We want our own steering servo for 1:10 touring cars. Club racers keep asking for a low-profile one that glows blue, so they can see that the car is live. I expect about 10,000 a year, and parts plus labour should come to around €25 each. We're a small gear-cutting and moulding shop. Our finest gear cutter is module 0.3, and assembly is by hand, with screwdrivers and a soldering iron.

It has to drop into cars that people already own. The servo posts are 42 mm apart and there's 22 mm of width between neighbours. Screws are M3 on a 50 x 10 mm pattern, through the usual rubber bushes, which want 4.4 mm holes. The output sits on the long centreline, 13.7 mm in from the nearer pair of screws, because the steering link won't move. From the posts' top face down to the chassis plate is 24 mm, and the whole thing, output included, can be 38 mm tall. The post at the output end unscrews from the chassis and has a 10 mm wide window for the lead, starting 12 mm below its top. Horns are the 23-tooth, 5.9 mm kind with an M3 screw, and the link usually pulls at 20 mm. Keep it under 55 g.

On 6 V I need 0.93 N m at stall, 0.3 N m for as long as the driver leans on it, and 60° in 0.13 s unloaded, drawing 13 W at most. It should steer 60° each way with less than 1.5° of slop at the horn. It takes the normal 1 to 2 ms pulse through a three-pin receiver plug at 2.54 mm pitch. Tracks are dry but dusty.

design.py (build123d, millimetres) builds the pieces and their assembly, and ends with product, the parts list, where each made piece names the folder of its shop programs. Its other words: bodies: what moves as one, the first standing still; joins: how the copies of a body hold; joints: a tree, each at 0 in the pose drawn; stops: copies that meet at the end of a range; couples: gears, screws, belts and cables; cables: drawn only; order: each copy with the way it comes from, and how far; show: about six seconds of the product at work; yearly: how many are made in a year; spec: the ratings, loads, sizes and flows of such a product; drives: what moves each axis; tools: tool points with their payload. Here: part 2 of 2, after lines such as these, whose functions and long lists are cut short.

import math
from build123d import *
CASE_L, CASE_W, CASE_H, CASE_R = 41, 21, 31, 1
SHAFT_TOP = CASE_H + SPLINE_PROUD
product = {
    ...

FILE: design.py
    # The lead is threaded through the grommet and soldered before the board goes in, and the train is greased before it is closed
    "order": [
        {"put": ["Pin bush-3", "Pin bush-4"]},
        {"put": ["Middle case-1"], "from": [0, 0, -1], "travel": 8},  # moulded over the bushes
        {"group": "motor", "steps": [{"put": ["Motor can-1", "Motor rotor-1"]}, {"put": ["Motor pinion-1"], "from": [0, 0, 1], "travel": 5}]},
        {"put": ["@motor"], "from": [0, 0, -1], "travel": 20},
        {"put": ["Motor screw-1", "Motor screw-2"], "from": [0, 0, 1], "travel": 10},
        {"put": ["Potentiometer body-1", "Potentiometer shaft-1"], "from": [0, 0, -1], "travel": 25},
        {"put": ["Potentiometer screw-1", "Potentiometer screw-2"], "from": [0, 0, -1], "travel": 15},
        # The board drops over the motor's tags and the potentiometer's pins, and all five are soldered from its open side
        {"put": ["Control board-1", "Grommet-1"], "from": [0, 0, -1], "travel": 10},
        {"put": ["Plug-1"], "from": [-1, 0, 0], "travel": 10},
        {"put": ["Centre pin-1"], "from": [0, 0, 1], "travel": 8},
        # The first and the third gear have their bores reamed to size once they are pressed together
        {"group": "first", "steps": [{"put": ["First wheel-1"]}, {"put": ["First pinion-1"], "from": [0, 0, 1], "travel": 5}]},
        {"put": ["@first"], "from": [0, 0, 1], "travel": 12},
        {"group": "second", "steps": [{"put": ["Second wheel-1"]}, {"put": ["Second pinion-1"], "from": [0, 0, 1], "travel": 5}]},
        {"put": ["@second"], "from": [0, 0, 1], "travel": 12},
        {"group": "output", "steps": [
            {"put": ["Output gear-1"]},
            {"put": ["Lower bearing inner ring-1", "Lower bearing outer ring-1"], "from": [0, 0, -1], "travel": 5}]},
        {"put": ["@output"], "from": [0, 0, 1], "travel": 12},
        {"group": "third", "steps": [
            {"put": ["Third wheel-1"]},
            {"put": ["Third pinion-1"], "from": [0, 0, -1], "travel": 5},
            {"put": ["Gear bush-1"], "from": [0, 0, -1], "travel": 7}]},
        {"put": ["@third"], "from": [0, 0, 1], "travel": 15},
        {"group": "top", "steps": [
            {"put": ["Pin bush-1", "Pin bush-2"]},
            {"put": ["Upper case-1"], "from": [0, 0, 1], "travel": 16},  # moulded over the bushes
            {"put": ["Upper bearing inner ring-1", "Upper bearing outer ring-1"], "from": [0, 0, -1], "travel": 16}]},
        {"put": ["@top"], "from": [0, 0, 1], "travel": 22},
        {"put": ["Bottom cover-1"], "from": [0, 0, -1], "travel": 10},
        {"put": [f"Case screw-{k}" for k in (1, 2, 3, 4)], "from": [0, 0, -1], "travel": 25},
        {"put": ["Label-1"], "from": [0, 0, 1], "travel": 6},
    ],
    "show": [
        {"light": True, "seconds": 0.5},
        {"move": {"output": 60}, "seconds": 1},
        {"move": {"output": -60}, "seconds": 1.2},
        {"move": {"output": 85}, "seconds": 1.2},
        {"move": {"output": -85}, "seconds": 1.3},
        {"move": {"output": 0}, "seconds": 0.8},
    ],
    "spec": {
        "grams": 46.5, "size": [None, CASE_W, SHAFT_TOP], "volts": 6, "watts": 13,
        "loads": [{"joint": "output", "newton_metres": 0.93}], "mates": [["Output gear-1", "M3"]],
    },
}
